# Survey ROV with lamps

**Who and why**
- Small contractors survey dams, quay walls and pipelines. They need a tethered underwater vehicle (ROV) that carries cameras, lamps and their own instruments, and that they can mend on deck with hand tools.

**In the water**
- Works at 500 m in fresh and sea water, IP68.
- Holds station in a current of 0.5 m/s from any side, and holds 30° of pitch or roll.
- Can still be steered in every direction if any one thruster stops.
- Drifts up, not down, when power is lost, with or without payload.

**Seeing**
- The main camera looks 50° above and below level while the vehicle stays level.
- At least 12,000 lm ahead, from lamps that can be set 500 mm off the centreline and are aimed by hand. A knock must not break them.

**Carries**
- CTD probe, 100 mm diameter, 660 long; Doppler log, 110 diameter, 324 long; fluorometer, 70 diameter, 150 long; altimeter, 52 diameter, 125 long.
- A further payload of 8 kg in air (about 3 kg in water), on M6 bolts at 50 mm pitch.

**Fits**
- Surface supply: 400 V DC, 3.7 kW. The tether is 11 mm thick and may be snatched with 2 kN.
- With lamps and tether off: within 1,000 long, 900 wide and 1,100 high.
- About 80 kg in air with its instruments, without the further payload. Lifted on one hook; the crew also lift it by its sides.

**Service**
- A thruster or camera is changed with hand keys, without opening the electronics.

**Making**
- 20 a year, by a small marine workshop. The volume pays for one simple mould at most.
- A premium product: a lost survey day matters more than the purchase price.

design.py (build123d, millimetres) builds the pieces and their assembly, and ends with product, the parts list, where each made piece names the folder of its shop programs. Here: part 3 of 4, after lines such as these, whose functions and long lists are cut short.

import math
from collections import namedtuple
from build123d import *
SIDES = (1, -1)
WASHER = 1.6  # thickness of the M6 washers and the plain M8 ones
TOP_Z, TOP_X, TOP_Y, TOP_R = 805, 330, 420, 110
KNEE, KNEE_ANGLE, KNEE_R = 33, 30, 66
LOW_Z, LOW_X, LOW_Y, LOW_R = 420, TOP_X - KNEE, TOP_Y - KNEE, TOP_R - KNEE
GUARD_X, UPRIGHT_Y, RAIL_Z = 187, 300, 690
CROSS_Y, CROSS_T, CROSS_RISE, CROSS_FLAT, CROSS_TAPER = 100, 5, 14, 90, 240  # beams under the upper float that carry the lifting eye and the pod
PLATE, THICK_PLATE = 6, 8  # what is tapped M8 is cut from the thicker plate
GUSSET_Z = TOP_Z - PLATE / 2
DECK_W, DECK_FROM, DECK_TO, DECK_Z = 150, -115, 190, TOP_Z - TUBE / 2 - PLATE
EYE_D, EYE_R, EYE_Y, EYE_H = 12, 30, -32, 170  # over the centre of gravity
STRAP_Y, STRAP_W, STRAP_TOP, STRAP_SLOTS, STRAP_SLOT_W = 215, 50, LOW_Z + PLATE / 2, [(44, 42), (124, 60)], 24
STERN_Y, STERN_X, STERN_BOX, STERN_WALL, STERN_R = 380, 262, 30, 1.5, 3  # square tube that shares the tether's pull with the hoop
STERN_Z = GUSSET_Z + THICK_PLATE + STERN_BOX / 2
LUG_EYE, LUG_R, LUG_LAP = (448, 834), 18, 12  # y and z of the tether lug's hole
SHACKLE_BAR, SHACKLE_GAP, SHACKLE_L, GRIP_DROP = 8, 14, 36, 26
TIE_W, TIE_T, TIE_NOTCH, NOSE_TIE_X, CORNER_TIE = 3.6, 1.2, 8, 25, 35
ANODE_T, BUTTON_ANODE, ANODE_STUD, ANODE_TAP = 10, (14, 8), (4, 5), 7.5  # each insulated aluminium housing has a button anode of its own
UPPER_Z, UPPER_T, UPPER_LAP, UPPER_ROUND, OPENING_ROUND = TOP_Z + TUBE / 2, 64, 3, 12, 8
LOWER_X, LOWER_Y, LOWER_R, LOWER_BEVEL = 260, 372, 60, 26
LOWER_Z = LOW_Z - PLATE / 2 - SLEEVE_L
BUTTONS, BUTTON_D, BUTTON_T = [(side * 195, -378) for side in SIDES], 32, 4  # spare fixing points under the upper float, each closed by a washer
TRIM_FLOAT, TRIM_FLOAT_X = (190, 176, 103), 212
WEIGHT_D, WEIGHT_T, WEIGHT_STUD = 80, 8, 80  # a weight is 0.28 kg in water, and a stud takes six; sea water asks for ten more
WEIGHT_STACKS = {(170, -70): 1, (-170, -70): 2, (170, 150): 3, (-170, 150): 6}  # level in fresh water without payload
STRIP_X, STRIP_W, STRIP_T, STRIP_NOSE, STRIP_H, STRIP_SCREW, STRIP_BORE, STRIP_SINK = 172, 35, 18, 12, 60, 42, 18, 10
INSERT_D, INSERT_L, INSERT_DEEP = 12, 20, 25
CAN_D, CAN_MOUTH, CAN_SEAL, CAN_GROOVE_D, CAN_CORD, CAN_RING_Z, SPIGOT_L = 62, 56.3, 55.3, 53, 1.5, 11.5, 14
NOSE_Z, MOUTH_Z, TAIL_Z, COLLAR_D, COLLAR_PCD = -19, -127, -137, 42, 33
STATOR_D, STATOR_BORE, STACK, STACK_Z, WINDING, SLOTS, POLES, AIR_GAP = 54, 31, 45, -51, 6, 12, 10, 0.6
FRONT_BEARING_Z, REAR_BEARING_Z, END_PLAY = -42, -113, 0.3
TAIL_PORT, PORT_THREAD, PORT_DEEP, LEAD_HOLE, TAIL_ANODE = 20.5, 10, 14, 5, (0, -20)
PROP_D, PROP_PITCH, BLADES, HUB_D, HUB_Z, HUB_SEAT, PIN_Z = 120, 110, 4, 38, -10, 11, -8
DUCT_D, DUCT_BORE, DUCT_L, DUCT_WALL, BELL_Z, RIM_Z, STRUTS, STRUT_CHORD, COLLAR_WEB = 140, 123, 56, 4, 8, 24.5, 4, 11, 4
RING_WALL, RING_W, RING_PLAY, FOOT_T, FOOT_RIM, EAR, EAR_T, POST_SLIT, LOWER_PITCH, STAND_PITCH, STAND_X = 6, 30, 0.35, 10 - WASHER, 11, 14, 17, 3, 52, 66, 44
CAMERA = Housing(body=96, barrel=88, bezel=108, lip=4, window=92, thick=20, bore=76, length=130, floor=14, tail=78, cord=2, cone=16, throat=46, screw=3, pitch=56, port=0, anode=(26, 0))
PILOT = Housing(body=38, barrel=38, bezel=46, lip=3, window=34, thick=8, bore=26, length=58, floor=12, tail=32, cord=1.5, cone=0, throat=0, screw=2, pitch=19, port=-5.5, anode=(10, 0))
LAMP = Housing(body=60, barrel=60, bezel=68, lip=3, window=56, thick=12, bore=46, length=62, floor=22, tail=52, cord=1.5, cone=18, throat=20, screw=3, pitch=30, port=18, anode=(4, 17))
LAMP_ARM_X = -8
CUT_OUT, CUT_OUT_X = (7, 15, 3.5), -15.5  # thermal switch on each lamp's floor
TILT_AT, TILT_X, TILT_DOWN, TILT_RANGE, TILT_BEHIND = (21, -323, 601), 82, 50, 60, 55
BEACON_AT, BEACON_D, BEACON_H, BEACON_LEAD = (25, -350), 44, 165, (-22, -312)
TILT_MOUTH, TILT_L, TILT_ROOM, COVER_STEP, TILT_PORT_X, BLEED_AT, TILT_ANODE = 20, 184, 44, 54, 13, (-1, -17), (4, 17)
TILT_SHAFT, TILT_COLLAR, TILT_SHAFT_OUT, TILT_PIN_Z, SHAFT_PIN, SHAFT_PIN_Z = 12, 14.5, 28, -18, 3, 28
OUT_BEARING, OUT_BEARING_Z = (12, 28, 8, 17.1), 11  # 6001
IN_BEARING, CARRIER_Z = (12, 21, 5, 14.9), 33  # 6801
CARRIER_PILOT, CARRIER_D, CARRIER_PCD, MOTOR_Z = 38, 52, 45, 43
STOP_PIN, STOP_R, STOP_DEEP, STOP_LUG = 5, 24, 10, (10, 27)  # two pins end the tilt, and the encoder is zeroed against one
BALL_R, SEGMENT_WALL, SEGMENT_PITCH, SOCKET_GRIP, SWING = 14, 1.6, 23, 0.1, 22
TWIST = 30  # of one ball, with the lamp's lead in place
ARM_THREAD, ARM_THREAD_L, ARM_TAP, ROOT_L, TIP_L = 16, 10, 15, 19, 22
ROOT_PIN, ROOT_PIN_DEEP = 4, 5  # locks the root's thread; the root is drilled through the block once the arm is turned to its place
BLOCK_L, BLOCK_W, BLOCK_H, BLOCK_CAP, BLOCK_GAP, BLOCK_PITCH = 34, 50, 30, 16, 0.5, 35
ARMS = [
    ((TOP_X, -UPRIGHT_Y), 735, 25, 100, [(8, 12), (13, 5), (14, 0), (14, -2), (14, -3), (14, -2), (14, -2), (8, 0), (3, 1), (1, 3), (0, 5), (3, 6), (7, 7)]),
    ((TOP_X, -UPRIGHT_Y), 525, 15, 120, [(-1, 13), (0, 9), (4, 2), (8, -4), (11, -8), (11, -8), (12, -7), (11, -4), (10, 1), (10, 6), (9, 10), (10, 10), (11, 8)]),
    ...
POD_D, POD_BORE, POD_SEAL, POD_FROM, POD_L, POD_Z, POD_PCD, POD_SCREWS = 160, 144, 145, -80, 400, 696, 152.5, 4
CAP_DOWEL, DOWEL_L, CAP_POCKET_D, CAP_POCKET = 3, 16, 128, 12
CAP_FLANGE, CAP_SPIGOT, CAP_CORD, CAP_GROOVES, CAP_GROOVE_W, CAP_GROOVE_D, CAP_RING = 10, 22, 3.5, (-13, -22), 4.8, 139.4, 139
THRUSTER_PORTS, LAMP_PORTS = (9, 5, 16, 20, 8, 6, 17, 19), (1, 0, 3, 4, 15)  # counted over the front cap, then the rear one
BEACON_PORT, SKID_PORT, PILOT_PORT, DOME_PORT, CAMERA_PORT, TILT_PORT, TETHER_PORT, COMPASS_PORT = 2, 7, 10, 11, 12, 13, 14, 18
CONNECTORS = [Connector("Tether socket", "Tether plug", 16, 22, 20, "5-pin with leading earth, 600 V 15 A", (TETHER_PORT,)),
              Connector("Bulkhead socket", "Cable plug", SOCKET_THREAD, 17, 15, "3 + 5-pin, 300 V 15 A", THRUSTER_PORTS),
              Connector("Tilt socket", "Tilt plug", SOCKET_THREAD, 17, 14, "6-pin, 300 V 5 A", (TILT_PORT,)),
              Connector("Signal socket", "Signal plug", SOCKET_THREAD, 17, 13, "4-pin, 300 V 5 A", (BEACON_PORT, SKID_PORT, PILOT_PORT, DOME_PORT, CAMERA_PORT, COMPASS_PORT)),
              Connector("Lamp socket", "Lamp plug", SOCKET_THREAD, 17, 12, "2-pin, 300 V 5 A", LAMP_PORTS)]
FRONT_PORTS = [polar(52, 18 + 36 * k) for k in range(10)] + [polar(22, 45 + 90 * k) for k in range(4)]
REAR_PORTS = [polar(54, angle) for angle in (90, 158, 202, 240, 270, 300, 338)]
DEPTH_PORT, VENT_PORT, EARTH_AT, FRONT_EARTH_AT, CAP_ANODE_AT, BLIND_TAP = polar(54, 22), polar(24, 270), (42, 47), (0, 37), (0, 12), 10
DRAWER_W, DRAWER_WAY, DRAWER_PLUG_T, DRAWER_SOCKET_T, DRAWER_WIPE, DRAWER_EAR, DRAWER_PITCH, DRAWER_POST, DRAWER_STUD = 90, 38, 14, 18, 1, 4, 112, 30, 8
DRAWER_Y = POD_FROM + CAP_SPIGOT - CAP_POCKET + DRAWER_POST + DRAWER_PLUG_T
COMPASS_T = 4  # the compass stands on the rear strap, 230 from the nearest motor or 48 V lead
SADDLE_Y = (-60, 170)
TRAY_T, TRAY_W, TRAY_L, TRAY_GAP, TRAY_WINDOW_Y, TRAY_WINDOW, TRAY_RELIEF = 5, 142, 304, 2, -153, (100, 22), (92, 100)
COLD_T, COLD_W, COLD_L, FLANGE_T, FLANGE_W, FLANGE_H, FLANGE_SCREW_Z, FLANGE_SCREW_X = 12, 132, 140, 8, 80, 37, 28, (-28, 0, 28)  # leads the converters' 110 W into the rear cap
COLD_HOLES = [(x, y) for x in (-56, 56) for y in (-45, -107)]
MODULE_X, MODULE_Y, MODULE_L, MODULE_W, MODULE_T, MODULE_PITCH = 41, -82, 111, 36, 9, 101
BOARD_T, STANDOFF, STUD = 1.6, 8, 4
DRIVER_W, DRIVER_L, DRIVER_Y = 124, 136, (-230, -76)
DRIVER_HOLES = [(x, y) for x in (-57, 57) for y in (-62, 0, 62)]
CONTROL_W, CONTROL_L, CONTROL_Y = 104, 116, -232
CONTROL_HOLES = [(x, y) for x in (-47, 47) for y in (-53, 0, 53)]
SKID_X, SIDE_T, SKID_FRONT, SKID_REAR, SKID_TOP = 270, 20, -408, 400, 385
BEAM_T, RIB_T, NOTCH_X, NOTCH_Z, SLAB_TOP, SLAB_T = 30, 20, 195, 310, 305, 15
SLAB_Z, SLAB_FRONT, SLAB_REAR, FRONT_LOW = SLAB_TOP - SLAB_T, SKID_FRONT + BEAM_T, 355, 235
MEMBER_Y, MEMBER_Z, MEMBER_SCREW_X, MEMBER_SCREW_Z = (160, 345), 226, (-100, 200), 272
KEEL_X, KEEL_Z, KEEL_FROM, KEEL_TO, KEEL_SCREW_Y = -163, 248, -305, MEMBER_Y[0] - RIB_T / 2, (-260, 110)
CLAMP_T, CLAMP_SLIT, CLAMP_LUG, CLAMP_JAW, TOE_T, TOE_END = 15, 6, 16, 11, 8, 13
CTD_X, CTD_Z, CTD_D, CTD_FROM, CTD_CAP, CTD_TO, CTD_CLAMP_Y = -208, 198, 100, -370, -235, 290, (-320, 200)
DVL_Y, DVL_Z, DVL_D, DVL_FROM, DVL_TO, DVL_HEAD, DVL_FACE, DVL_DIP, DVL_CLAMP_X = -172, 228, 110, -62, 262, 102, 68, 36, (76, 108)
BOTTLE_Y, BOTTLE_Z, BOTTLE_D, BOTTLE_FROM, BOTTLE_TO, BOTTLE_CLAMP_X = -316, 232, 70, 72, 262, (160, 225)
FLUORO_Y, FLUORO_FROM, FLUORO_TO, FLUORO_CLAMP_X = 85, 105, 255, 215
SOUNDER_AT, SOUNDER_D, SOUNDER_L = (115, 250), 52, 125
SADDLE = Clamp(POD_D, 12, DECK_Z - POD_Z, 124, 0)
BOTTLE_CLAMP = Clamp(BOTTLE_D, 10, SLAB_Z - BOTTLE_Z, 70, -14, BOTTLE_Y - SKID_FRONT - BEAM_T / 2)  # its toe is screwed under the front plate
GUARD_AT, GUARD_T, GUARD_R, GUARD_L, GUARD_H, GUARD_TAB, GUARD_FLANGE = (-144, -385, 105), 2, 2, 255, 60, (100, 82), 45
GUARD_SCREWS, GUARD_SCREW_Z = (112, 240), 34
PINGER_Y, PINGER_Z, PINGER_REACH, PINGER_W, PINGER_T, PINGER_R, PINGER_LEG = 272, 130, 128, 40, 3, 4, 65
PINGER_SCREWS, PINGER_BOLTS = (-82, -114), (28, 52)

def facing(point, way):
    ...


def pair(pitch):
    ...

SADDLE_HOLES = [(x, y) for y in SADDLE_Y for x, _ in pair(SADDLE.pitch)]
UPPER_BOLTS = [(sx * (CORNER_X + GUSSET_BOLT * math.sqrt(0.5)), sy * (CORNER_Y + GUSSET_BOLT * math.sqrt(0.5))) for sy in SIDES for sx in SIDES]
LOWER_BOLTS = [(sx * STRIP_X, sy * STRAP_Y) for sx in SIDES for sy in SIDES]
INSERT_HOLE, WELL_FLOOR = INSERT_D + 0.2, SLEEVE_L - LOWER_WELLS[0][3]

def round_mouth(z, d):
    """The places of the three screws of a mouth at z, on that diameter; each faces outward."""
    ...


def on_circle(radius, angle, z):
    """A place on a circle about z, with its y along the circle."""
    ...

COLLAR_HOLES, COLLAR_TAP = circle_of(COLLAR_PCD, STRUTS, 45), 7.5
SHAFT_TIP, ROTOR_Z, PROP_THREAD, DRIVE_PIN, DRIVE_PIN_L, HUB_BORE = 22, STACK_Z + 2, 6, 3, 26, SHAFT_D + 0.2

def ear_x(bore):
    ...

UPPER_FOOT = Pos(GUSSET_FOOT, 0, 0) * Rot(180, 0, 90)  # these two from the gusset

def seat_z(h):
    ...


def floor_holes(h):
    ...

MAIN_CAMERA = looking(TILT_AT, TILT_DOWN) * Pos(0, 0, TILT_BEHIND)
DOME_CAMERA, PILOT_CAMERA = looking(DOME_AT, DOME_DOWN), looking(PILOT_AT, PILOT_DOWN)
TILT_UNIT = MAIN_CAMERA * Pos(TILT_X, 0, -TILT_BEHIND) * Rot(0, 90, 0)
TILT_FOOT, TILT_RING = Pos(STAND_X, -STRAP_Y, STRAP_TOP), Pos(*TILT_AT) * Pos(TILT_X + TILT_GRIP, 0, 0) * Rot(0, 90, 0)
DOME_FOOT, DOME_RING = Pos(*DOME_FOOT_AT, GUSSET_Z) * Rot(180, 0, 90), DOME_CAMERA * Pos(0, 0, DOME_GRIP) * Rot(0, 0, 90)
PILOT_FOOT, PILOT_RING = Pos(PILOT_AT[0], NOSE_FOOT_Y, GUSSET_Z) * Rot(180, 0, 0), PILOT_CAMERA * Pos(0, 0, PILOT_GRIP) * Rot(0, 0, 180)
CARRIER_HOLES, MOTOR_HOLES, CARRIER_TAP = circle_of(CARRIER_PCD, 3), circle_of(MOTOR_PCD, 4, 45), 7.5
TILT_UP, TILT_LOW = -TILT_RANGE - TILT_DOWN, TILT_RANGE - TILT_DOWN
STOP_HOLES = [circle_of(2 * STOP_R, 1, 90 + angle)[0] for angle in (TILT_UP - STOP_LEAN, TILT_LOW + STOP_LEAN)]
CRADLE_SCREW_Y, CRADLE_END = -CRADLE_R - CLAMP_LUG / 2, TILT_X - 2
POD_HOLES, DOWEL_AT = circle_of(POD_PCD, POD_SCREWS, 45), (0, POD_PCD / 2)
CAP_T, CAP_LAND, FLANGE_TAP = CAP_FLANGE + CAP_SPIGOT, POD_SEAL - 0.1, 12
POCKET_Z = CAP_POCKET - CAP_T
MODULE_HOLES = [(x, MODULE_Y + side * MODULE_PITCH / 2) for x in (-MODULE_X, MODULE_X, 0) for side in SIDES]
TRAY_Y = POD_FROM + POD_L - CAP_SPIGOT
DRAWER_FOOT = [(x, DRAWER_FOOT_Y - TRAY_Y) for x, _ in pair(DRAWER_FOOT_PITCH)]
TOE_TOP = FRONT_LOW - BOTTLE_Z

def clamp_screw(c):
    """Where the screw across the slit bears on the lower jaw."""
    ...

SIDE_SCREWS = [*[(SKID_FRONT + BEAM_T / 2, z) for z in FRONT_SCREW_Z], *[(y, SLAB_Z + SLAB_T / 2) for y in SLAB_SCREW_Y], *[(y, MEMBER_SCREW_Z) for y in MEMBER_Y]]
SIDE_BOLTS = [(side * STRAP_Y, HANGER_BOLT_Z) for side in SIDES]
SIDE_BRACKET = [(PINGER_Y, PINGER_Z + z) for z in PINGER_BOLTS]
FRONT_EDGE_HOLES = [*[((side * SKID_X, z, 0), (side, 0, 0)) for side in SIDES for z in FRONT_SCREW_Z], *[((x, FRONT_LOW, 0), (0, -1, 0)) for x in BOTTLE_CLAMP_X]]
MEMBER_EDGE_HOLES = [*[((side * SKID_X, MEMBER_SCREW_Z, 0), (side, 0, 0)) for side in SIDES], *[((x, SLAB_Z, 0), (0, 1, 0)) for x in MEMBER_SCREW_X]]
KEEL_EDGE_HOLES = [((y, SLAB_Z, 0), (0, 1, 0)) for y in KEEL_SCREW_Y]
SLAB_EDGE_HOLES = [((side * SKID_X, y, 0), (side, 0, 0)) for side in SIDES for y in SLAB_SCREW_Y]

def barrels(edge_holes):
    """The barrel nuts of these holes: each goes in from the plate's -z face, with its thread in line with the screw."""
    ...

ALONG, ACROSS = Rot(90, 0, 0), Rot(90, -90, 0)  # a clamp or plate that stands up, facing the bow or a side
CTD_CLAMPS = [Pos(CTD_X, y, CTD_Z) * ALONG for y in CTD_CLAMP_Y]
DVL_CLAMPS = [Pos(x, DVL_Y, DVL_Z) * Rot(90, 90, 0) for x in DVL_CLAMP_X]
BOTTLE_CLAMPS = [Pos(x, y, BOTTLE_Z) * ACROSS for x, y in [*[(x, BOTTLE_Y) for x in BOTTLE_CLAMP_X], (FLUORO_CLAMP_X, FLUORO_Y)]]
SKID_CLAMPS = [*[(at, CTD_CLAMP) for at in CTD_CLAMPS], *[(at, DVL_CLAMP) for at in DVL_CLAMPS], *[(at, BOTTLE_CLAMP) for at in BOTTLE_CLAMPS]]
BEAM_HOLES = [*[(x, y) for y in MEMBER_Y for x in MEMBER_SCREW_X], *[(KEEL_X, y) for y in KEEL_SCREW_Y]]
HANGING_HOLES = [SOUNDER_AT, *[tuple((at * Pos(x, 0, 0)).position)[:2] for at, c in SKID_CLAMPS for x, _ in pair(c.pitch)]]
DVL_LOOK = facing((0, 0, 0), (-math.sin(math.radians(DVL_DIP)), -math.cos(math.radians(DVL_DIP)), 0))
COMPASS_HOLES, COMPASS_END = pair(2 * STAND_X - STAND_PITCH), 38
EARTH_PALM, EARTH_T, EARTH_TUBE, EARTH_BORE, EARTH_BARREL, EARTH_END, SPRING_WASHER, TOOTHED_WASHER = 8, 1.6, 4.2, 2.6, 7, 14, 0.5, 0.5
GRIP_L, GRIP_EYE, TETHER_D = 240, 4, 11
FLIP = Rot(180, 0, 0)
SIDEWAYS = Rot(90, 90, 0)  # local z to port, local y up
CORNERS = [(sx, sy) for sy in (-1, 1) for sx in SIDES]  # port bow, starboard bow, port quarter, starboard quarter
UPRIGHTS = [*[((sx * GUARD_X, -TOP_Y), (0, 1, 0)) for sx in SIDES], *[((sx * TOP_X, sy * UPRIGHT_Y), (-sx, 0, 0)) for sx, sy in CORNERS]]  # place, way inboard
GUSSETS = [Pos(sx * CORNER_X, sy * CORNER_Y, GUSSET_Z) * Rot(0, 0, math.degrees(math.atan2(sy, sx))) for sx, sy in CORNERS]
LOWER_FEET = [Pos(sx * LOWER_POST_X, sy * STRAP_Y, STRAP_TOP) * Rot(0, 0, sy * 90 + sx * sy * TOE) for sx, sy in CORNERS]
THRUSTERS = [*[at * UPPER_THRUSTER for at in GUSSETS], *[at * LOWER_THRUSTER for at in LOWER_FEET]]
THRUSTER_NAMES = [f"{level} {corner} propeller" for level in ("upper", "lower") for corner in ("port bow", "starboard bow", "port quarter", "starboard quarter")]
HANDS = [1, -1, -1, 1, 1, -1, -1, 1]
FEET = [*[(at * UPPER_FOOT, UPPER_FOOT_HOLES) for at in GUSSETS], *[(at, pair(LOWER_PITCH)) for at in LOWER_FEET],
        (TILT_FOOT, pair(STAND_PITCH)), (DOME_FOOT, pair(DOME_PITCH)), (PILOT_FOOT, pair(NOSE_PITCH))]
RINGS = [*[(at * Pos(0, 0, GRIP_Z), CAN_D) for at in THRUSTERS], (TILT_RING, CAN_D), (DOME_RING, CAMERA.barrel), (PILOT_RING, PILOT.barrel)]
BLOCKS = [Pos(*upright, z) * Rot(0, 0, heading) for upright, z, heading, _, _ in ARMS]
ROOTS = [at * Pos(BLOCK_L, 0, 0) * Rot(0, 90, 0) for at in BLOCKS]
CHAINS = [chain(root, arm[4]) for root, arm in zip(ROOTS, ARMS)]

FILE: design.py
LAMPS = [links[-1] * Pos(0, 0, TIP_L + LAMP.length) * Rot(0, 0, arm[3]) * Pos(-LAMP_ARM_X, 0, 0) for links, arm in zip(CHAINS, ARMS)]
CAMERAS = [MAIN_CAMERA, DOME_CAMERA]
CRADLE = MAIN_CAMERA * Pos(0, 0, -TILT_BEHIND)
GEAR_MOTOR = TILT_UNIT * Pos(0, 0, MOTOR_Z) * FLIP
FRONT_CAP = Pos(0, POD_FROM - CAP_FLANGE, POD_Z) * ALONG
REAR_CAP = Pos(0, POD_FROM + POD_L + CAP_FLANGE, POD_Z) * Rot(90, 180, 0)
SOCKETS = [*[FRONT_CAP * Pos(*port) for port in FRONT_PORTS], *[REAR_CAP * Pos(*port) for port in REAR_PORTS]]
TRAY = Pos(0, TRAY_Y, POD_Z - TRAY_T / 2)
DRIVERS = [TRAY * Pos(0, y, -STANDOFF) * turn for y, turn in zip(DRIVER_Y, (FLIP, Rot(0, 180, 0)))]
CONTROL = TRAY * Pos(0, CONTROL_Y, TRAY_T + STANDOFF)
BOARD_HOLES = [*[at * Pos(*hole) for at in DRIVERS for hole in DRIVER_HOLES], *[CONTROL * Pos(*hole) for hole in CONTROL_HOLES]]
COLD, DRAWER, COMPASS = TRAY * Pos(0, 0, TRAY_T), Pos(0, DRAWER_Y, POD_Z) * ALONG, Pos(0, STRAP_Y, STRAP_TOP)
EARTHS = [REAR_CAP * Pos(*EARTH_AT, -CAP_T) * Rot(0, 180, 0), REAR_CAP * Pos(-EARTH_AT[0], EARTH_AT[1], -CAP_T) * FLIP, FRONT_CAP * Pos(*FRONT_EARTH_AT, POCKET_Z) * FLIP]
LEAK_PROBES = [at * Rot(0, 180, 0) for at in (DRAWER * Pos(0, 1 - DRAWER_WAY, -DRAWER_SOCKET_T), REAR_CAP * Pos(14, 3 - DRAWER_WAY, -CAP_T))]  # their tips lie at the bottom of the pod
SHACKLE = Pos(0, *LUG_EYE)
GRIP = SHACKLE * Pos(0, SHACKLE_L + GRIP_EYE, -GRIP_DROP) * Rot(90, 180, 0)
STACKS = [Pos(*at, LOWER_Z + WELL_FLOOR) for at in WEIGHT_STACKS]
UNDER_FLOAT = [Pos(*at, UPPER_Z) * FLIP for at in BUTTONS]
HOUSED = [*[(at, CAMERA) for at in CAMERAS], (PILOT_CAMERA, PILOT), *[(at, LAMP) for at in LAMPS]]
FRONT_PLATE, KEEL, SLAB = Pos(0, SKID_FRONT + BEAM_T / 2, 0) * ALONG, Pos(KEEL_X, 0, 0) * SIDEWAYS, Pos(0, 0, SLAB_Z + SLAB_T / 2)
MEMBERS = [Pos(0, y, 0) * ALONG for y in MEMBER_Y]
EDGE_BOLTED = [(SLAB, SLAB_EDGE_HOLES), *[(at, MEMBER_EDGE_HOLES) for at in MEMBERS], (KEEL, KEEL_EDGE_HOLES), (FRONT_PLATE, FRONT_EDGE_HOLES)]
ANODES = [*[Pos(side * (STAND_X + STAND_PITCH / 2), STRAP_Y, STRAP_TOP) for side in SIDES], REAR_CAP * Pos(*CAP_ANODE_AT)]
MODULE_TOP, SPACER_L = TRAY_T + COLD_T + MODULE_T, 10
MODEM = TRAY * Pos(0, MODULE_Y, MODULE_TOP + SPACER_L)
SADDLES = [Pos(0, y, POD_Z) * ALONG for y in SADDLE_Y]
CTD, DVL, BOTTLE = Pos(CTD_X, 0, CTD_Z) * ALONG, Pos(0, DVL_Y, DVL_Z) * SIDEWAYS, Pos(BOTTLE_FROM, BOTTLE_Y, BOTTLE_Z) * SIDEWAYS
GUARD = Location(Plane(GUARD_AT, x_dir=(0, 1, 0), z_dir=(-1, 0, 0)))
PINGER = Pos(SKID_X, PINGER_Y, PINGER_Z) * Rot(0, 0, -90)
SKID_OUT = SKID_X + SIDE_T
TIES = [*[facing((x, -LOW_Y, LOW_Z), (1, 0, 0)) for x in (-115, -40, 112, 146, 216)], *[facing((LOW_X, y, LOW_Z), (0, 1, 0)) for y in (-160, -20)],
        *[Pos(sx * TOP_X, -UPRIGHT_Y, z) * Rot(0, 0, 90 + sx * 90) for sx in SIDES for z in (565, 660)],
        *[Pos(x, -TOP_Y, TOP_Z) * Rot(0, 90, 0) for x in (NOSE_TIE_X, 205)], GUSSETS[0] * on_circle(TOP_R, CORNER_TIE, TOP_Z - GUSSET_Z) * Rot(90, 0, -90)]

PLACES = {
    "Lower hoop half": [Pos(0, 0, LOW_Z) * Rot(0, 0, turn) for turn in (0, 180)],
    "Upper hoop half": [Pos(0, 0, TOP_Z) * Rot(0, 0, turn) for turn in (0, 180)],
    "Upright": [Location(Plane((*top, TOP_Z), x_dir=(0, 0, 1), z_dir=Vector(0, 0, 1).cross(Vector(inboard)))) for top, inboard in UPRIGHTS],
    "Side rail": [Pos(sx * TOP_X, 0, RAIL_Z) * Rot(0, 0, 90) for sx in SIDES],
    "Cross beam": [Pos(0, sy * CROSS_Y + CROSS_T / 2, TOP_Z) * ALONG for sy in (-1, 1)],
    "Corner gusset": GUSSETS,
    "Nose lug": [Pos(0, 0, GUSSET_Z)],
    "Deck plate": [Pos(0, 0, DECK_Z)],
    "Lifting eye": [Pos(0, EYE_Y, DECK_Z)],
    "Stern beam": [Pos(0, STERN_Y, STERN_Z)],
    "Tether lug": [Pos(-PLATE / 2, 0, 0) * SIDEWAYS],
    "Strap": [Pos(0, sy * STRAP_Y, STRAP_TOP - PLATE) * Rot(0, 0, 90 + sy * 90) for sy in (-1, 1)],
    "Skid hanger": [Pos(sx * (SKID_X - THICK_PLATE / 2) - THICK_PLATE / 2, sy * STRAP_Y, STRAP_TOP - PLATE) * SIDEWAYS for sx, sy in CORNERS],
    "Cable tie": TIES,
    "Anode": ANODES,
    "Anode screw": [at * Pos(0, 0, ANODE_T) for at in ANODES],
    "Button anode": [*[at * Pos(*TAIL_ANODE, TAIL_Z) * FLIP for at in THRUSTERS], TILT_UNIT * Pos(*TILT_ANODE, TILT_L), *[at * Pos(*h.anode, -h.length) * FLIP for at, h in HOUSED]],
    "Compass": [COMPASS],
    "Compass screw": [COMPASS * Pos(*hole, COMPASS_T) for hole in COMPASS_HOLES],
    "Tether grip": [GRIP],
    "Tether shackle": [SHACKLE],
    "Shackle spacer": [SHACKLE * facing((side * PLATE / 2, 0, 0), (side, 0, 0)) for side in SIDES],
    "Shackle bolt": [SHACKLE * facing((SHACKLE_GAP / 2 + SHACKLE_BAR, 0, 0), (1, 0, 0))],
    "Shackle nut": [SHACKLE * facing((-SHACKLE_GAP / 2 - SHACKLE_BAR, 0, 0), (-1, 0, 0))],
    "Upper float": [Pos(0, 0, UPPER_Z)],
    "Trim float": [Pos(side * TRIM_FLOAT_X, 0, UPPER_Z) * FLIP for side in SIDES],
    "Lower float": [Pos(0, 0, LOWER_Z)],
    "Float sleeve": [*[Pos(*at, LOWER_Z) for at in LOWER_BOLTS], *[Pos(*at, GUSSET_Z + THICK_PLATE) for at in UPPER_BOLTS]],
    "Float washer": [Pos(*at, UPPER_Z + UPPER_T) for at in UPPER_BOLTS],
    "Upper float bolt": [Pos(*at, UPPER_Z + UPPER_T + 2) for at in UPPER_BOLTS],
    "Sunk washer": [Pos(*at, LOWER_Z - STRIP_T + STRIP_SINK) * FLIP for at in LOWER_BOLTS],
    "Float nut": [Pos(*at, STRAP_TOP) for at in LOWER_BOLTS],
    "Rub strip": [Pos(sx * STRIP_X, 0, LOWER_Z) * SIDEWAYS for sx in SIDES],
    "Float insert": [at * Pos(0, 0, -INSERT_L) for at in (*[facing((sx * STRIP_X, sy * LOWER_Y, LOWER_Z + STRIP_SCREW), (0, sy, 0)) for sx, sy in CORNERS], *STACKS, *UNDER_FLOAT)],
    "Float button": UNDER_FLOAT,
    "Button screw": [at * Pos(0, 0, BUTTON_T) for at in UNDER_FLOAT],
    "Weight stud": [at * Pos(0, 0, WEIGHT_STUD - INSERT_L) for at in STACKS],
    "Trim weight": [at * Pos(0, 0, k * WEIGHT_T) for at, count in zip(STACKS, WEIGHT_STACKS.values()) for k in range(count)],
    "Weight nut": [at * Pos(0, 0, count * WEIGHT_T) for at, count in zip(STACKS, WEIGHT_STACKS.values())],
    "Strip washer": [facing((sx * STRIP_X, sy * (LOWER_Y + STRIP_NOSE), LOWER_Z + STRIP_SCREW), (0, sy, 0)) for sx, sy in CORNERS],
    "Thruster can": THRUSTERS,
    "Stator stack": [at * Pos(0, 0, STACK_Z) for at in THRUSTERS],
    "Stator winding": [at * Pos(0, 0, STACK_Z) for at in THRUSTERS],
    "Rotor": [at * Pos(0, 0, ROTOR_Z) for at in THRUSTERS],
    "Propeller shaft": THRUSTERS,
    "Thruster bearing inner": [at * Pos(0, 0, z) for at in THRUSTERS for z in (FRONT_BEARING_Z, REAR_BEARING_Z)],
    "Thruster bearing outer": [at * Pos(0, 0, z) for at in THRUSTERS for z in (FRONT_BEARING_Z, REAR_BEARING_Z)],
    "Thruster shaft seal": [at * Pos(0, 0, NOSE_Z - 0.5) * FLIP for at in THRUSTERS],
    "Tail cap": THRUSTERS,
    "Can O-ring": [*[at * Pos(0, 0, MOUTH_Z + CAN_RING_Z) for at in THRUSTERS], TILT_UNIT * Pos(0, 0, TILT_MOUTH + CAN_RING_Z)],
    "Can screw": [at * place for at, z in (*[(at, MOUTH_Z) for at in THRUSTERS], (TILT_UNIT, TILT_MOUTH)) for place in round_mouth(z, CAN_D - 0.2)],
    "Oil compensator": [at * Pos(-TAIL_PORT, 0, TAIL_Z) * FLIP for at in THRUSTERS],
    "Penetrator": [*[at * Pos(TAIL_PORT, 0, TAIL_Z) * FLIP for at in THRUSTERS], *[at * Pos(h.port, 0, -h.length) * FLIP for at, h in HOUSED[:3]]],
    "Duct": THRUSTERS,
    "Duct screw": [at * Pos(*hole, NOSE_Z + COLLAR_WEB) for at in THRUSTERS for hole in COLLAR_HOLES],
    "Drive pin": [at * facing((-DRIVE_PIN_L / 2, 0, PIN_Z), (1, 0, 0)) for at in THRUSTERS],
    "Right propeller": [at for at, hand in zip(THRUSTERS, HANDS) if hand > 0],
    "Left propeller": [at for at, hand in zip(THRUSTERS, HANDS) if hand < 0],
    "Propeller washer": [at * Pos(0, 0, HUB_SEAT) for at in THRUSTERS],
    "Propeller nut": [at * Pos(0, 0, HUB_SEAT + WASHER) for at in THRUSTERS],
    "Upper post": [at * UPPER_FOOT for at in GUSSETS],
    "Lower post": LOWER_FEET,
    "Tilt stand": [TILT_FOOT],
    "Dome hanger": [DOME_FOOT],
    "Pilot hanger": [PILOT_FOOT],
    "Foot washer": [at * Pos(*hole, FOOT_T) for at, holes in FEET for hole in holes],
    "Ring screw": [at * facing((ear_x(bore), EAR_T / 2, 0), (0, 1, 0)) for at, bore in RINGS],
    "Ring nut": [at * facing((ear_x(bore), -EAR_T / 2, 0), (0, -1, 0)) for at, bore in RINGS],
    "Camera housing": CAMERAS,
    "Camera module": CAMERAS,
    "Module screw": [at * Pos(*hole, h.floor - h.length + 3) for places, h in ((CAMERAS, CAMERA), (LAMPS, LAMP)) for at in places for hole in floor_holes(h)],
    "Lens ring": CAMERAS,
    "Camera O-ring": [at * Pos(0, 0, seat_z(CAMERA) - 0.375 * CAMERA.cord) for at in CAMERAS],
    "Camera window": [MAIN_CAMERA],
    "Dome window": [DOME_CAMERA],
    "Camera bezel": CAMERAS,
    "Pilot housing": [PILOT_CAMERA],
    "Pilot module": [PILOT_CAMERA],
    "Pilot screw": [PILOT_CAMERA * Pos(*hole, PILOT.floor - PILOT.length + 3) for hole in floor_holes(PILOT)],
    "Pilot O-ring": [PILOT_CAMERA * Pos(0, 0, seat_z(PILOT) - 0.375 * PILOT.cord)],
    "Pilot window": [PILOT_CAMERA],
    "Pilot bezel": [PILOT_CAMERA],
    "Tilt nose": [TILT_UNIT],
    "Tilt cover": [TILT_UNIT],
    "Motor carrier": [TILT_UNIT],
    "Tilt shaft": [TILT_UNIT],
    "Tilt gear motor": [GEAR_MOTOR],
    "Tilt motor shaft": [GEAR_MOTOR],

    "Motor screw": [TILT_UNIT * Pos(*hole, CARRIER_Z) * FLIP for hole in MOTOR_HOLES],
    "Carrier screw": [TILT_UNIT * Pos(*hole, MOTOR_Z) for hole in CARRIER_HOLES],
    "Shaft pin": [TILT_UNIT * facing((-7, 0, SHAFT_PIN_Z), (1, 0, 0))],
    "Elbow penetrator": [TILT_UNIT * Pos(TILT_PORT_X, 0, TILT_L)],
    "Tilt compensator": [TILT_UNIT * Pos(-TILT_PORT_X, 0, TILT_L)],
    "Bleed screw": [TILT_UNIT * Pos(*BLEED_AT, TILT_L)],
    "Tilt outer bearing inner": [TILT_UNIT * Pos(0, 0, OUT_BEARING_Z)],
    "Tilt outer bearing outer": [TILT_UNIT * Pos(0, 0, OUT_BEARING_Z)],
    "Tilt inner bearing inner": [TILT_UNIT * Pos(0, 0, CARRIER_Z)],
    "Tilt inner bearing outer": [TILT_UNIT * Pos(0, 0, CARRIER_Z)],
    "Tilt shaft seal": [TILT_UNIT * Pos(0, 0, 0.5)],
    "Stop pin": [TILT_UNIT * Pos(*hole, -STOP_DEEP) for hole in STOP_HOLES],
    "Camera cradle": [CRADLE],
    "Cradle pin": [CRADLE * Pos(TILT_X + TILT_PIN_Z, 0, -12)],
    "Cradle screw": [CRADLE * facing((-CLAMP_JAW - CLAMP_SLIT / 2 - 1, CRADLE_SCREW_Y, 0), (-1, 0, 0))],
    "Beacon": [Pos(*BEACON_AT, GUSSET_Z + PLATE)],
    "Beacon screw": [Pos(*BEACON_AT, GUSSET_Z) * FLIP],
    "Arm block": BLOCKS,
    "Block cap": [at * Rot(0, 0, 180) for at in BLOCKS],
    "Block screw": [at * facing((-BLOCK_CAP, side * BLOCK_PITCH / 2, 0), (-1, 0, 0)) for at in BLOCKS for side in SIDES],
    "Arm root": ROOTS,
    "Root pin": [at * Pos(BLOCK_L - ROOT_PIN_DEEP, 0, -BLOCK_H / 2) for at in BLOCKS],
    "Arm segment": [at for links in CHAINS for at in links[:-1]],
    "Arm tip": [links[-1] for links in CHAINS],
    "Lamp housing": LAMPS,
    "LED module": LAMPS,
    "Thermal switch": [at * Pos(CUT_OUT_X, 0, LAMP.floor - LAMP.length) for at in LAMPS],
    "Lamp reflector": LAMPS,
    "Lamp O-ring": [at * Pos(0, 0, seat_z(LAMP) - 0.375 * LAMP.cord) for at in LAMPS],
    "Lamp window": LAMPS,
    "Lamp bezel": LAMPS,
    "Angled penetrator": [at * Pos(LAMP.port, 0, -LAMP.length) * FLIP for at in LAMPS],
    "Pod tube": [Pos(0, POD_FROM + POD_L, POD_Z) * ALONG],
    "Front cap": [FRONT_CAP],
    "Rear cap": [REAR_CAP],
    "Pod O-ring": [at * Pos(0, 0, z - CAP_GROOVE_W / 2) for at in (FRONT_CAP, REAR_CAP) for z in CAP_GROOVES],
    "Cap dowel": [at * Pos(*DOWEL_AT, -CAP_FLANGE - DOWEL_L / 2) for at in (FRONT_CAP, REAR_CAP)],
    "Cap washer": [at * Pos(*hole) for at in (FRONT_CAP, REAR_CAP) for hole in POD_HOLES],
    "Cap screw": [at * Pos(*hole, TOOTHED_WASHER) for at in (FRONT_CAP, REAR_CAP) for hole in POD_HOLES],
    **{name: [SOCKETS[port] for port in c.ports] for c in CONNECTORS for name in (c.socket, c.plug)},
    "Drawer post": [FRONT_CAP * Pos(*at, POCKET_Z) * FLIP for at in pair(DRAWER_PITCH)],
    "Drawer plug": [DRAWER],
    "Drawer screw": [DRAWER * Pos(*at, DRAWER_PLUG_T - DRAWER_EAR) * FLIP for at in pair(DRAWER_PITCH)],
    "Drawer socket": [DRAWER],
    "Socket screw": [TRAY * Pos(*hole, TRAY_T + DRAWER_EAR) for hole in DRAWER_FOOT],
    "Leak probe": LEAK_PROBES,
    "Vacuum plug": [REAR_CAP * Pos(*VENT_PORT)],
    "Depth sensor": [REAR_CAP * Pos(*DEPTH_PORT)],
    "Earth lug": EARTHS,
    "Earth washer": [at * Pos(0, 0, EARTH_T) for at in EARTHS],
    "Earth screw": [at * Pos(0, 0, EARTH_T + SPRING_WASHER) for at in EARTHS],
    "Cold plate": [COLD],
    "Flange screw": [COLD * facing((x, -FLANGE_T, FLANGE_SCREW_Z), (0, -1, 0)) for x in FLANGE_SCREW_X],
    "Tray": [TRAY],
    "Tray screw": [TRAY * Pos(*hole) * FLIP for hole in COLD_HOLES],
    "Bus converter": [COLD * Pos(side * MODULE_X, MODULE_Y, COLD_T) for side in SIDES],
    "Service converter": [COLD * Pos(0, MODULE_Y, COLD_T)],
    "Converter screw": [TRAY * Pos(*hole, MODULE_TOP) for hole in MODULE_HOLES[4:]],
    "Modem spacer": [TRAY * Pos(*hole, MODULE_TOP) for hole in MODULE_HOLES[:4]],
    "Tether modem": [MODEM],
    "Modem screw": [TRAY * Pos(*hole, MODULE_TOP + SPACER_L + BOARD_T) for hole in MODULE_HOLES[:4]],
    "Standoff": [at * Pos(0, 0, -STANDOFF) for at in BOARD_HOLES],
    "Driver board": DRIVERS,
    "Control board": [CONTROL],
    "Board screw": [at * Pos(0, 0, BOARD_T) for at in BOARD_HOLES],
    "Pod saddle": SADDLES,
    "Saddle screw": [Pos(*hole, DECK_Z + PLATE) for hole in SADDLE_HOLES],
    "Clamp screw": [at * facing((*clamp_screw(c), 0), (0, -1, 0)) for at, c in [*[(at, SADDLE) for at in SADDLES], *SKID_CLAMPS]],
    "Side plate": [Pos(sx * (SKID_X + SIDE_T / 2), 0, 0) * SIDEWAYS for sx in SIDES],
    "Front plate": [FRONT_PLATE],
    "Cross member": MEMBERS,
    "Keel beam": [KEEL],
    "Skid slab": [SLAB],
    "Barrel nut": [at * barrel for at, holes in EDGE_BOLTED for barrel in barrels(holes)],
    "Slab washer": [Pos(*hole, SLAB_TOP) for hole in (*HANGING_HOLES, *BEAM_HOLES)],
    "Slab screw": [Pos(*hole, SLAB_TOP + WASHER) for hole in HANGING_HOLES],
    "Beam screw": [Pos(*hole, SLAB_TOP + WASHER) for hole in BEAM_HOLES],
    "Toe washer": [at * facing((BOTTLE_CLAMP.toe, TOE_TOP - TOE_T, 0), (0, -1, 0)) for at in BOTTLE_CLAMPS[:2]],
    "Side washer": [facing((sx * SKID_OUT, y, z), (sx, 0, 0)) for sx in SIDES for y, z in SIDE_SCREWS],
    "Skid washer": [facing((sx * SKID_OUT, y, z), (sx, 0, 0)) for sx in SIDES for y, z in SIDE_BOLTS],
    "Skid bolt": [facing((sx * (SKID_OUT + 2), y, z), (sx, 0, 0)) for sx in SIDES for y, z in SIDE_BOLTS],
    "CTD clamp": CTD_CLAMPS,
    "DVL clamp": DVL_CLAMPS,
    "Bottle clamp": BOTTLE_CLAMPS,
    "CTD probe": [CTD],
    "CTD end cap": [CTD],
    "Cell guard": [GUARD],
    "Guard screw": [GUARD * Pos(x, -GUARD_SCREW_Z, 0) * FLIP for x in GUARD_SCREWS],
    "Doppler log": [DVL],
    "Doppler face": [DVL * DVL_LOOK * Pos(0, 0, DVL_FACE)],
    "Junction bottle": [BOTTLE],
    "Junction splice": [BOTTLE],
    "Fluorometer": [Pos(FLUORO_FROM, FLUORO_Y, BOTTLE_Z) * SIDEWAYS],
    "Altimeter": [Pos(*SOUNDER_AT, SLAB_Z)],
    "Pinger bracket": [PINGER],
    "Pinger": [PINGER],
    "Pinger screw": [PINGER * Pos(0, y, PINGER_T) for y in PINGER_SCREWS],
    "Bracket screw": [facing((SKID_OUT, y, z), (1, 0, 0)) for y, z in SIDE_BRACKET],
    "Bracket nut": [facing((SKID_X - PINGER_T, y, z), (-1, 0, 0)) for y, z in SIDE_BRACKET],
}
for screw, washer in (("Lower float bolt", "Sunk washer"), ("Strip screw", "Strip washer"), ("Foot screw", "Foot washer"), ("Side screw", "Side washer"), ("Toe screw", "Toe washer")):
    PLACES[screw] = [at * Pos(0, 0, WASHER) for at in PLACES[washer]]


def copies(name, piece):
    return [at * piece for at in PLACES[name]]


def named(name, numbers=None):
    return [f"{name}-{n}" for n in numbers or range(1, len(PLACES[name]) + 1)]


def point(at, *local):
    return list((at * Pos(*local)).position)


def way(at, *local):
    return list((at * Pos(*local)).position - at.position)


# Order of assembly

def put(name, numbers=None, side=(0, 0, 1), travel=40, joined=()):
    """Steps that bring these copies in along their own axes; joined names the other parts of the same bought unit."""
    steps = {}
    for n in numbers or range(1, len(PLACES[name]) + 1):
        direction = tuple(round(v, 5) for v in way(PLACES[name][n - 1], *side))
        steps.setdefault(direction, []).extend(f"{part}-{n}" for part in (name, *joined))
    return [{"put": parts, "from": list(direction), "travel": travel} for direction, parts in steps.items()]


def group(name, steps, direction=None, travel=None):
    return [{"group": name, "steps": steps}, {"put": [f"@{name}"], **({"from": list(direction), "travel": travel} if direction else {})}]


def block_of(n, size):
    return range(size * (n - 1) + 1, size * n + 1)


BACK = (0, 0, -1)


def propeller_copy(n):
    hand = HANDS[n - 1]
    return "Right propeller" if hand > 0 else "Left propeller", HANDS[:n].count(hand)


def thruster_steps(n):
    at, one, (prop, k) = THRUSTERS[n - 1], [n], propeller_copy(n)
    rings = ("Thruster bearing inner",)
    return [*put("Thruster can", one), *put("Thruster bearing outer", [2 * n - 1], BACK, 100, rings), *put("Stator stack", one, BACK, 90, ("Stator winding",)),
            *group(f"rotor {n}", [*put("Propeller shaft", one), *put("Rotor", one, BACK, 70), *put("Thruster bearing outer", [2 * n], BACK, 15, rings)], way(at, *BACK), 155),
            *group(f"tail {n}", [*put("Tail cap", one), *put("Can O-ring", one, travel=30),
                                 *put("Penetrator", one), *put("Button anode", one)], way(at, *BACK), 30),  # the lead is plugged to the stator with the cap 30 off
            *put("Can screw", block_of(n, 3), travel=12), *put("Thruster shaft seal", one, BACK, 55), *put("Duct", one, travel=60), *put("Duct screw", block_of(n, STRUTS)),
            {"put": [f"Drive pin-{n}"], "path": [way(at, 21, 0, 0), way(at, 0, 0, 70)]},
            *put(prop, [k], travel=45), *put("Propeller washer", one), *put("Propeller nut", one), *put("Oil compensator", one)]


def clamped(n, steps, travel, side=(0, 0, 1)):
    """A unit slides into the nth ring, which its screw then draws shut."""
    return [*group(f"unit in ring {n}", steps, way(RINGS[n - 1][0], *side), travel), *put("Ring screw", [n], travel=28), *put("Ring nut", [n], travel=12)]


def foot_copies(n):
    first = sum(len(holes) for _, holes in FEET[:n - 1])
    return range(first + 1, first + len(FEET[n - 1][1]) + 1)


def foot_screws(*feet):
    return [step for n in feet for k in foot_copies(n) for step in (*put("Foot washer", [k], travel=10), *put("Foot screw", [k], travel=25))]


def camera_steps(n, window):
    one = [n]
    return [*put("Camera housing", one), *put("Penetrator", [8 + n]), *put("Button anode", [9 + n]), *put("Camera module", one, travel=100), *put("Module screw", block_of(n, 2), travel=100),
            *put("Lens ring", one), *put("Camera O-ring", one), *put(window), *put("Camera bezel", one, travel=60)]


def arm_copies(n):
    first = sum(len(links) - 1 for links in CHAINS[:n - 1])
    return [f"Arm root-{n}", *[f"Arm segment-{first + k}" for k in range(1, len(CHAINS[n - 1]))], f"Arm tip-{n}"]


def arm_steps(n):
    one, parts = [n], arm_copies(n)
    lamp = [*put("Lamp housing", one), *put("Angled penetrator", one), *put("Button anode", [12 + n]), *put("LED module", one), *put("Module screw", block_of(n + 2, 2)),
            *put("Thermal switch", one), *put("Lamp reflector", one), *put("Lamp O-ring", one), *put("Lamp window", one), *put("Lamp bezel", one)]
    snaps = [{"put": [part], "from": way(at, 0, 0, 1), "travel": 25} for part, at in zip(parts[1:], CHAINS[n - 1])]
    arm = [{"put": parts[:2]}, *snaps[1:], *group(f"lamp {n}", lamp, way(LAMPS[n - 1], 0, 0, 1), 20)]
    return [*group(f"arm {n}", arm, way(ROOTS[n - 1], 0, 0, 1), 15), *put("Root pin", one, travel=35)]


def instrument_steps(name, joined, clamp, numbers, first_screw, ends):
    rings = [step for k, (n, end) in enumerate(zip(numbers, ends)) for step in (*put(clamp, [n], (0, 0, end), 240), *put("Clamp screw", [first_screw + k]))]
    return group(name, [*put(name, joined=joined), *rings], BACK, 60)


def socket_steps(front):
    return [step for c in CONNECTORS for k, port in enumerate(c.ports, 1) if (port < len(FRONT_PORTS)) == front for step in put(c.socket, [k])]


def earth_steps(*numbers):
    return [step for name in ("Earth lug", "Earth washer", "Earth screw") for step in put(name, numbers)]


def with_barrels(name, n, k):
    """The nth copy of a plate, which is the kth that is bolted by its edges, with its barrel nuts."""
    first = sum(len(holes) for _, holes in EDGE_BOLTED[:k])
    return [*put(name, [n]), *put("Barrel nut", range(first + 1, first + len(EDGE_BOLTED[k][1]) + 1), travel=30)]


def from_the_side(copy, at):
    """Onto a weight stud, by hand through the open side of the finished vehicle."""
    x, y, z = at.position
    return {"put": [copy], "path": [[0, 0, PLACES["Weight stud"][0].position.Z + 2 - z], [0, -y, 0], [2 * x, 0, 0]]}


ABOVE = (0, 0, 1)
POD_STEPS = [
    *put("Rear cap"), *put("Pod O-ring", [3, 4], BACK), *socket_steps(False), *put("Vacuum plug"), *put("Depth sensor"), *put("Anode", [3]), *put("Anode screw", [3]),
    *earth_steps(1, 2), *put("Leak probe", [2]), *put("Cold plate", side=(0, -1, 0)), *put("Flange screw"), *put("Tray", side=BACK), *put("Tray screw"),
    *put("Bus converter"), *put("Service converter"), *put("Converter screw"), *put("Modem spacer"), *put("Tether modem"), *put("Modem screw"),
    *put("Standoff"), *put("Driver board"), *put("Control board"), *put("Board screw"),
    *group("drawer socket", [*put("Drawer socket"), *put("Leak probe", [1])], (0, -1, 0), 30), *put("Socket screw", travel=12),  # every board is plugged up before the tube goes on
    *group("tube", [*put("Pod tube"), *put("Cap dowel", travel=12), *put("Pod saddle", [1], travel=50), *put("Pod saddle", [2], BACK, 180), *put("Clamp screw", [1, 2])], (0, -1, 0), 370),
    *group("front cap", [*put("Front cap"), *put("Pod O-ring", [1, 2], BACK), *socket_steps(True), *earth_steps(3), *put("Drawer post"), *put("Drawer plug", side=BACK), *put("Drawer screw")], (0, -1, 0), 75),
    *put("Cap washer"), *put("Cap screw"),
]
ORDER = [
    *put("Lower hoop half", [1]), *put("Lower hoop half", [2], (0, -1, 0)), *put("Strap"), *put("Skid hanger", side=(0, -1, 0)),
    *put("Upright", side=(math.cos(math.radians(KNEE_ANGLE)), -math.sin(math.radians(KNEE_ANGLE)), 0)), *put("Side rail", travel=130),
    *group("upper hoop", [*put("Upper hoop half", [1]), *put("Cross beam", [1], BACK, 120),
                          *group("after half", [*put("Upper hoop half", [2]), *put("Cross beam", [2], travel=120)], (0, 1, 0), 40),
                          *put("Deck plate", side=BACK), *put("Lifting eye"), *put("Corner gusset"), *put("Nose lug"), *put("Stern beam"), *put("Tether lug", side=(0, 1, 0))], ABOVE, 120),
    *put("Beacon", travel=30), *put("Beacon screw"), *put("Arm block", side=(1, 0, 0)), *put("Block cap", side=(1, 0, 0)), *put("Block screw", travel=60),
    *group("lower float", [*put("Lower float"), *put("Float sleeve", range(1, 5), travel=80), *put("Float insert", range(1, 9)), *put("Weight stud"),
                           *put("Rub strip", side=(0, -1, 0), travel=70), *put("Strip washer"), *put("Strip screw")], BACK, 140),
    *put("Sunk washer"), *put("Lower float bolt", travel=105), *put("Float nut", travel=15), *put("Anode", [1, 2]), *put("Anode screw", [1, 2]), *put("Compass"), *put("Compass screw"),
    *put("Upper post"), *put("Lower post"), *foot_screws(*range(1, 9)), *[step for n in range(5, 9) for step in clamped(n, thruster_steps(n), 112)],
    *put("Tilt stand"), *foot_screws(9),
    *clamped(9, [*put("Tilt gear motor", joined=("Tilt motor shaft",)), *put("Motor carrier", side=BACK), *put("Motor screw"),
                 *group("tilt shaft", [*put("Tilt shaft"), *put("Tilt inner bearing outer", joined=("Tilt inner bearing inner",)),
                                       *put("Tilt outer bearing outer", side=BACK, travel=50, joined=("Tilt outer bearing inner",))], way(TILT_UNIT, *BACK), 40),
                 *put("Shaft pin", travel=20), *group("tilt nose", [*put("Tilt nose"), *put("Can O-ring", [9])], way(TILT_UNIT, *BACK), 70),
                 *put("Carrier screw", travel=15), *put("Tilt shaft seal", side=BACK), *put("Stop pin", side=BACK),
                 *group("tilt cover", [*put("Tilt cover"), *put("Elbow penetrator"), *put("Button anode", [9])], way(TILT_UNIT, *ABOVE), 145),
                 *put("Can screw", block_of(9, 3), travel=12), *put("Tilt compensator"), *put("Bleed screw")], 240, BACK),
    {"put": ["Camera cradle-1"], "path": [[-30, 0, 0], [0, -300, 0]]}, *put("Cradle pin", travel=30),
    *group("main camera", camera_steps(1, "Camera window"), way(MAIN_CAMERA, 0, 0, 1), 100), {"put": ["Cradle screw-1"], "path": [[-75, 0, 0], [0, -300, 0]]},
    *[step for n in range(1, 5) for step in clamped(n, thruster_steps(n), 112)],
    {"put": ["Dome hanger-1"], "path": [[0, 0, -10], [0, -200, 0]]},
    *[{"put": [f"Foot {part}-{k}"], "path": [[0, 0, -22], [40, 0, 0], [0, -200, 0]]} for k in foot_copies(10) for part in ("washer", "screw")], *clamped(10, camera_steps(2, "Dome window"), 115),
    *put("Pilot hanger", travel=20), *foot_screws(11),
    *clamped(11, [*put("Pilot housing"), *put("Penetrator", [11]), *put("Button anode", [12]), *put("Pilot module"), *put("Pilot screw"), *put("Pilot O-ring"), *put("Pilot window"), *put("Pilot bezel")], 75),
    {"group": "pod", "steps": POD_STEPS}, {"put": ["@pod"], "path": [[0, 0, -20], [0, 700, 0]]},  # from aft, under the hoop
    *put("Saddle screw"), *[step for c in CONNECTORS for step in put(c.plug, travel=18)],
    *group("upper float", [*put("Upper float"), *put("Trim float"), *put("Float insert", (9, 10)), *put("Float button"), *put("Button screw")], ABOVE, 200),
    *put("Float sleeve", range(5, 9), travel=80), *put("Float washer"), *put("Upper float bolt", travel=85),
    *put("Shackle spacer", travel=15), *put("Tether grip", joined=("Tether shackle",)), *put("Shackle bolt", travel=45), *put("Shackle nut", travel=15),
    *group("skid", [*with_barrels("Skid slab", 1, 0), *[step for n in (1, 2) for step in group(f"cross member {n}", with_barrels("Cross member", n, n), BACK, 40)],
                    *group("keel", with_barrels("Keel beam", 1, 3), BACK, 40), *put("Altimeter", side=BACK),
                    *instrument_steps("CTD probe", ("CTD end cap",), "CTD clamp", (1, 2), 3, (1, -1)), *instrument_steps("Doppler log", ("Doppler face",), "DVL clamp", (1, 2), 5, (1, 1)),
                    *instrument_steps("Junction bottle", ("Junction splice",), "Bottle clamp", (1, 2), 7, (-1, -1)), *instrument_steps("Fluorometer", (), "Bottle clamp", (3,), 9, (-1,)),
                    *put("Slab washer"), *put("Slab screw"), *put("Beam screw", travel=55), *put("Cell guard", side=(0, 1, 0), travel=60), *put("Guard screw"),
                    *group("front plate", with_barrels("Front plate", 1, 4), (0, -1, 0), 40), *put("Toe washer", travel=10), *put("Toe screw", travel=45),
                    *put("Side plate", [1]), *put("Side plate", [2], BACK), *put("Side washer"), *put("Side screw", travel=60),
                    *group("pinger", [*put("Pinger"), *put("Pinger bracket"), *put("Pinger screw")], BACK, 140), *put("Bracket screw"), *put("Bracket nut", travel=15)], BACK, 90),
    *put("Skid washer"), *put("Skid bolt"),
    *[step for n in range(1, len(ARMS) + 1) for step in arm_steps(n)],
    *[from_the_side(copy, at) for name in ("Trim weight", "Weight nut") for copy, at in zip(named(name), PLACES[name])],
    {"put": named("Cable tie"), "in_place": "tied"},
]

# Bodies and joints

LAMP_PARTS = ("Lamp housing", "LED module", "Thermal switch", "Lamp reflector", "Lamp O-ring", "Lamp window", "Lamp bezel", "Angled penetrator")
BODIES = {"frame": ["Lower hoop half-1"]}  # the frame's six axes in the water are mixed from the propellers, and have no joints
JOINTS, DRIVES, JOINS = [], [], []
for n, (at, name) in enumerate(zip(THRUSTERS, THRUSTER_NAMES), 1):
    BODIES[name] = [f"Propeller shaft-{n}", f"Rotor-{n}", f"Drive pin-{n}", f"Propeller washer-{n}", f"Propeller nut-{n}", "%s-%d" % propeller_copy(n), *named("Thruster bearing inner", block_of(n, 2))]
    JOINTS.append({"name": name, "type": "hinge", "on": "frame", "moves": name, "at": point(at, 0, 0, 0), "axis": way(at, 0, 0, 1)})
    DRIVES.append({"joint": name, "by": [f"Stator stack-{n}", f"Rotor-{n}"], "rated": 1.4, "peak": 2, "speed": 14400, "brake": False})
    JOINS += [[f"Stator stack-{n}", f"Thruster can-{n}", "glue"], [f"Rotor-{n}", f"Propeller shaft-{n}", "glue"], [f"Drive pin-{n}", f"Propeller shaft-{n}", "press"],
              [f"Thruster shaft seal-{n}", f"Thruster can-{n}", "press"], [f"Thruster bearing outer-{2 * n - 1}", f"Thruster can-{n}", "press"],
              *[[ring, f"Propeller shaft-{n}", "press"] for ring in named("Thruster bearing inner", block_of(n, 2))]]

BODIES["camera head"] = ["Tilt shaft-1", "Tilt motor shaft-1", "Shaft pin-1", "Tilt outer bearing inner-1", "Tilt inner bearing inner-1", "Camera cradle-1", "Cradle pin-1", "Cradle screw-1",
                         "Camera housing-1", "Camera module-1", "Module screw-1", "Module screw-2", "Lens ring-1", "Camera O-ring-1", "Camera window-1", "Camera bezel-1", "Penetrator-9", "Button anode-10"]
JOINTS.append({"name": "camera tilt", "type": "hinge", "on": "frame", "moves": "camera head", "at": point(TILT_UNIT, 0, 0, 0), "axis": [1, 0, 0], "range": [TILT_UP, TILT_LOW]})
DRIVES.append({"joint": "camera tilt", "by": ["Tilt gear motor-1", "Tilt motor shaft-1"], "rated": 3, "peak": 4.5, "speed": 20, "brake": False})

ARM_BODIES = []
for n, (links, arm) in enumerate(zip(CHAINS, ARMS), 1):
    parts, names = arm_copies(n), ["frame", *[f"arm {n} link {k}" for k in range(1, len(links))], f"lamp {n}"]
    ARM_BODIES.append(names[1:])
    for k, (at, bend) in enumerate(zip(links, arm[4])):
        free = SWING - math.ceil(math.hypot(*bend))  # a ball bends SWING from straight to any side and turns TWIST each way; its range is what is left to every side
        BODIES[names[k + 1]] = [parts[k + 1]]
        JOINTS.append({"name": f"arm {n} ball {k + 1}", "type": "ball", "on": names[k], "moves": names[k + 1], "at": point(at, 0, 0, 0), "axis": way(at, 0, 0, 1),
                       "range": {"tilt": [-free, free], "lean": [-free, free], "turn": [-TWIST, TWIST]}, "holds_by": parts[k:k + 2]})
        JOINS.append([parts[k], parts[k + 1], "snap"])
    BODIES[f"lamp {n}"] += [*[f"{part}-{n}" for part in LAMP_PARTS], *named("Module screw", block_of(n + 2, 2)), f"Button anode-{12 + n}"]
    JOINS += [[f"Thermal switch-{n}", f"Lamp housing-{n}", "glue"], [f"Root pin-{n}", f"Arm block-{n}", "press"]]

half = lambda hoop, y: f"{hoop} hoop half-{1 if y < 0 else 2}"
WELDS = [named("Lower hoop half"), named("Upper hoop half"),  # all TIG, in a jig
         *[[f"Upright-{n}", half(hoop, top[1])] for n, (top, _) in enumerate(UPRIGHTS, 1) for hoop in ("Upper", "Lower")],
         *[[f"Side rail-{n}", f"Upright-{n + k}"] for n in (1, 2) for k in (2, 4)],
         *[[f"Cross beam-{n}", f"Side rail-{k}"] for n in (1, 2) for k in (1, 2)],
         *[[f"{part}-{n}", f"{hoop} hoop half-{n}"] for part, hoop in (("Cross beam", "Upper"), ("Strap", "Lower")) for n in (1, 2)],
         *[[f"Corner gusset-{n}", half("Upper", sy)] for n, (_, sy) in enumerate(CORNERS, 1)], *[[f"Skid hanger-{n}", f"Strap-{(n + 1) // 2}"] for n in range(1, 5)],
         *[["Deck plate-1", part] for part in ("Cross beam-1", "Cross beam-2", "Lifting eye-1")], ["Nose lug-1", "Upper hoop half-1"],
         *[["Stern beam-1", part] for part in ("Corner gusset-3", "Corner gusset-4", "Tether lug-1")], ["Tether lug-1", "Upper hoop half-2"]]
HOLDERS = [*named("Upper post"), *named("Lower post"), "Tilt stand-1", "Dome hanger-1", "Pilot hanger-1", "Camera cradle-1", *named("Pod saddle"), *named("CTD clamp"), *named("DVL clamp"), *named("Bottle clamp")]
HELD = [*named("Thruster can"), "Tilt cover-1", "Camera housing-2", "Pilot housing-1", "Camera housing-1", *["Pod tube-1"] * 2, "CTD end cap-1", "CTD probe-1", *["Doppler log-1"] * 2,
        *["Junction bottle-1"] * 2, "Fluorometer-1"]
ARM_UPRIGHTS = [[top for top, _ in UPRIGHTS].index(arm[0]) + 1 for arm in ARMS]
TIED = [*["Lower hoop half-1"] * 7, *["Upright-3"] * 2, *["Upright-4"] * 2, *["Upper hoop half-1"] * 3]
JOINS += [*[[a, b, "weld"] for a, b in WELDS], *[[a, b, "clamp"] for a, b in zip(HOLDERS, HELD)], *[[a, b, "tie"] for a, b in zip(named("Cable tie"), TIED)],
          *[[f"{part}-{n}", f"Upright-{k}", "clamp"] for n, k in enumerate(ARM_UPRIGHTS, 1) for part in ("Arm block", "Block cap")],
          *[[f"Float insert-{n}", "Lower float-1" if n <= 8 else "Upper float-1", "glue"] for n in range(1, 11)], *[[block, "Upper float-1", "glue"] for block in named("Trim float")],
          ["Leak probe-1", "Drawer socket-1", "glue"], ["Leak probe-2", "Rear cap-1", "glue"], *[[pin, "Pod tube-1", "press"] for pin in named("Cap dowel")], ["Shaft pin-1", "Tilt shaft-1", "press"],
          ["Tilt stand-1", "Tilt nose-1", "clamp"], ["Tilt shaft seal-1", "Tilt nose-1", "press"], ["Cradle pin-1", "Tilt shaft-1", "press"], *[[pin, "Tilt nose-1", "press"] for pin in named("Stop pin")],
          *[[f"Tilt {which} bearing inner-1", "Tilt shaft-1", "press"] for which in ("outer", "inner")]]

# Cables
# The leads are tied to the cage and to each other, clear of the ducts; only the ties on the outer tubes are drawn
# Rails: 400 V 9.25 A down the tether from the surface supply, which has the 12 A fuse and the contactor that the stop button and the insulation monitor open, cutting all drives;
#        the tether's earth core ends on a masked spot of the rear cap, with a screw of its own; a second wire earths the front cap by the drawer's leading contact,
#        and toothed washers under the cap screws bond the tube;
#        48 V 2 x 36 A from the two current-limited bus converters, each to one driver board, which draws 34 A at most;
#        24 V 13 A from the service converter, which the tether feeds directly, to the control board;
#        12 V 0.5 A (gate drivers, Hall sensors) and 3.3 V 0.5 A (logic) from each board's own regulators. The link cables carry commands, and without them the bridges stay in reset.
# Bow thrusters and their Hall sensors: front driver board, one bridge and one 12 A fuse each, 7 mm leads. Quarter thrusters: rear driver board, likewise.
# A thruster draws 8 A from the rail, limited to 8.5 A; its peak torque, 12 A in the windings, is given below 1600 rpm.
# The control board holds all eight together to 3278 W less the tether's loss, so that the supply's 3.7 kW are never exceeded.
# Camera tilt motor (1.2 A, limited to 1.9 A) and its encoder: the control board's H-bridge and timer input, 5 mm lead. No axis has a brake, and there is no fan.
# Five lamps (1.7 A each, through a thermal switch): the control board's dimmer switches, 5 mm leads along the arms. Three cameras: fused 24 V and a video pair each, passed on to the tether modem.
# Beacon, compass and skid (CTD, Doppler log, fluorometer, altimeter, pinger): fused 24 V and a serial pair, the skid's by one trunk to the junction bottle.
# Depth sensor: I2C. Two leak probes: the control board's leak input.
POWER_LEAD, SIGNAL_LEAD, POWER_WIRES, UNIT_WIRES, SIGNAL_WIRES, EARTH_WIRE, HALL_WIRES, LED_WIRES = 7, 5, 4, 3.5, 3, 2.5, 2, 1.5
LEAD_OFFSET, SOCKET_H, POWER_SOCKET_H, POLE, EARTH_GREEN = 20, 8, 14, 3.6, "#7fb52a plastic"
FRONT_OUTLETS = {"beacon": BEACON_PORT, "lamp 3": LAMP_PORTS[2], "lamp 4": LAMP_PORTS[3], "dome camera": DOME_PORT, "skid": SKID_PORT, "main camera": CAMERA_PORT,
                 "tilt": TILT_PORT, "pilot camera": PILOT_PORT, "earth": None, "lamp 1": LAMP_PORTS[0], "lamp 2": LAMP_PORTS[1]}
TOP_ROW = {name: (8 * (k - 5), DRAWER_WAY) for k, name in enumerate(FRONT_OUTLETS)}  # of the drawer's contacts
UPPER_BOW_WAY = [(90, -176, 682), (200, -195, 700), (278, -255, 712), (302, -325, 694), (284, -364, 660)]
UPPER_QUARTER_WAY = [(85, 416, 674), (170, 412, 655), (232, 392, 645), (258, 361, 663)]
LOWER_BOW_WAY = [(70, -176, 648), (190, -150, 612), (285, -102, 550), (322, -103, 502)]
LOWER_QUARTER_WAY = [(58, 412, 642), (130, 365, 624), (215, 220, 606), (286, 105, 550), (322, 103, 502)]
UPPER_LAMP_WAY, LOWER_LAMP_WAY = [(66, -174, 742), (190, -184, 745), (290, -238, 758)], [(88, -172, 712), (215, -178, 655), (298, -232, 585)]
SIDE_LAMP_WAY = [(80, 412, 716), (200, 400, 725), (290, 360, 680), (306, 335, 570), (322, 338, 495), (380, 330, 450), (426, 302, 434), (447, 280, 455), (428, 262, 488)]
TETHER_SLACK = [["frame", [35, 422, 742], [1, 0.2, 0]], ["frame", [70, 436, 775], [0, 0.3, 1]], ["frame", [35, 452, 808], [-1, 0.2, 0]]]  # keeps the pull off the plug
TETHER_WAY = [(-40, 815, 760), (-150, 825, 565), (-290, 740, 340), (-262, 720, 150), (-215, 720, 20)]
# The main camera's lead is tied to the housing and leaves it along the tilt axis, so that the tilt only twists a free bight
CAMERA_BIGHT = [(-42, -172, 668), (-84, -235, 622), (-88, -298, 600)]
CAMERA_LOOP = [((-TILT_X, 0, -TILT_BEHIND), (1, 0, 0)), ((-54, 0, -88), (0.2, 0, -1)), ((-50, 0, -168), BACK), ((-25, 0, -194), (1, 0, 0))]
PILOT_WAY = [(28, -178, 722), (58, -250, 738), (64, -315, 728), (56, -345, 756), (42, -318, 784), (8, -270, 786), (-20, -262, 779)]
KEEL_WAY = [(-70, -285, 250), (-112, -200, 262), (-108, 40, 262)]


def stop(at, *local, body="frame", heading=(0, 0, 1)):
    return [body, point(at, *local), way(at, *heading)]
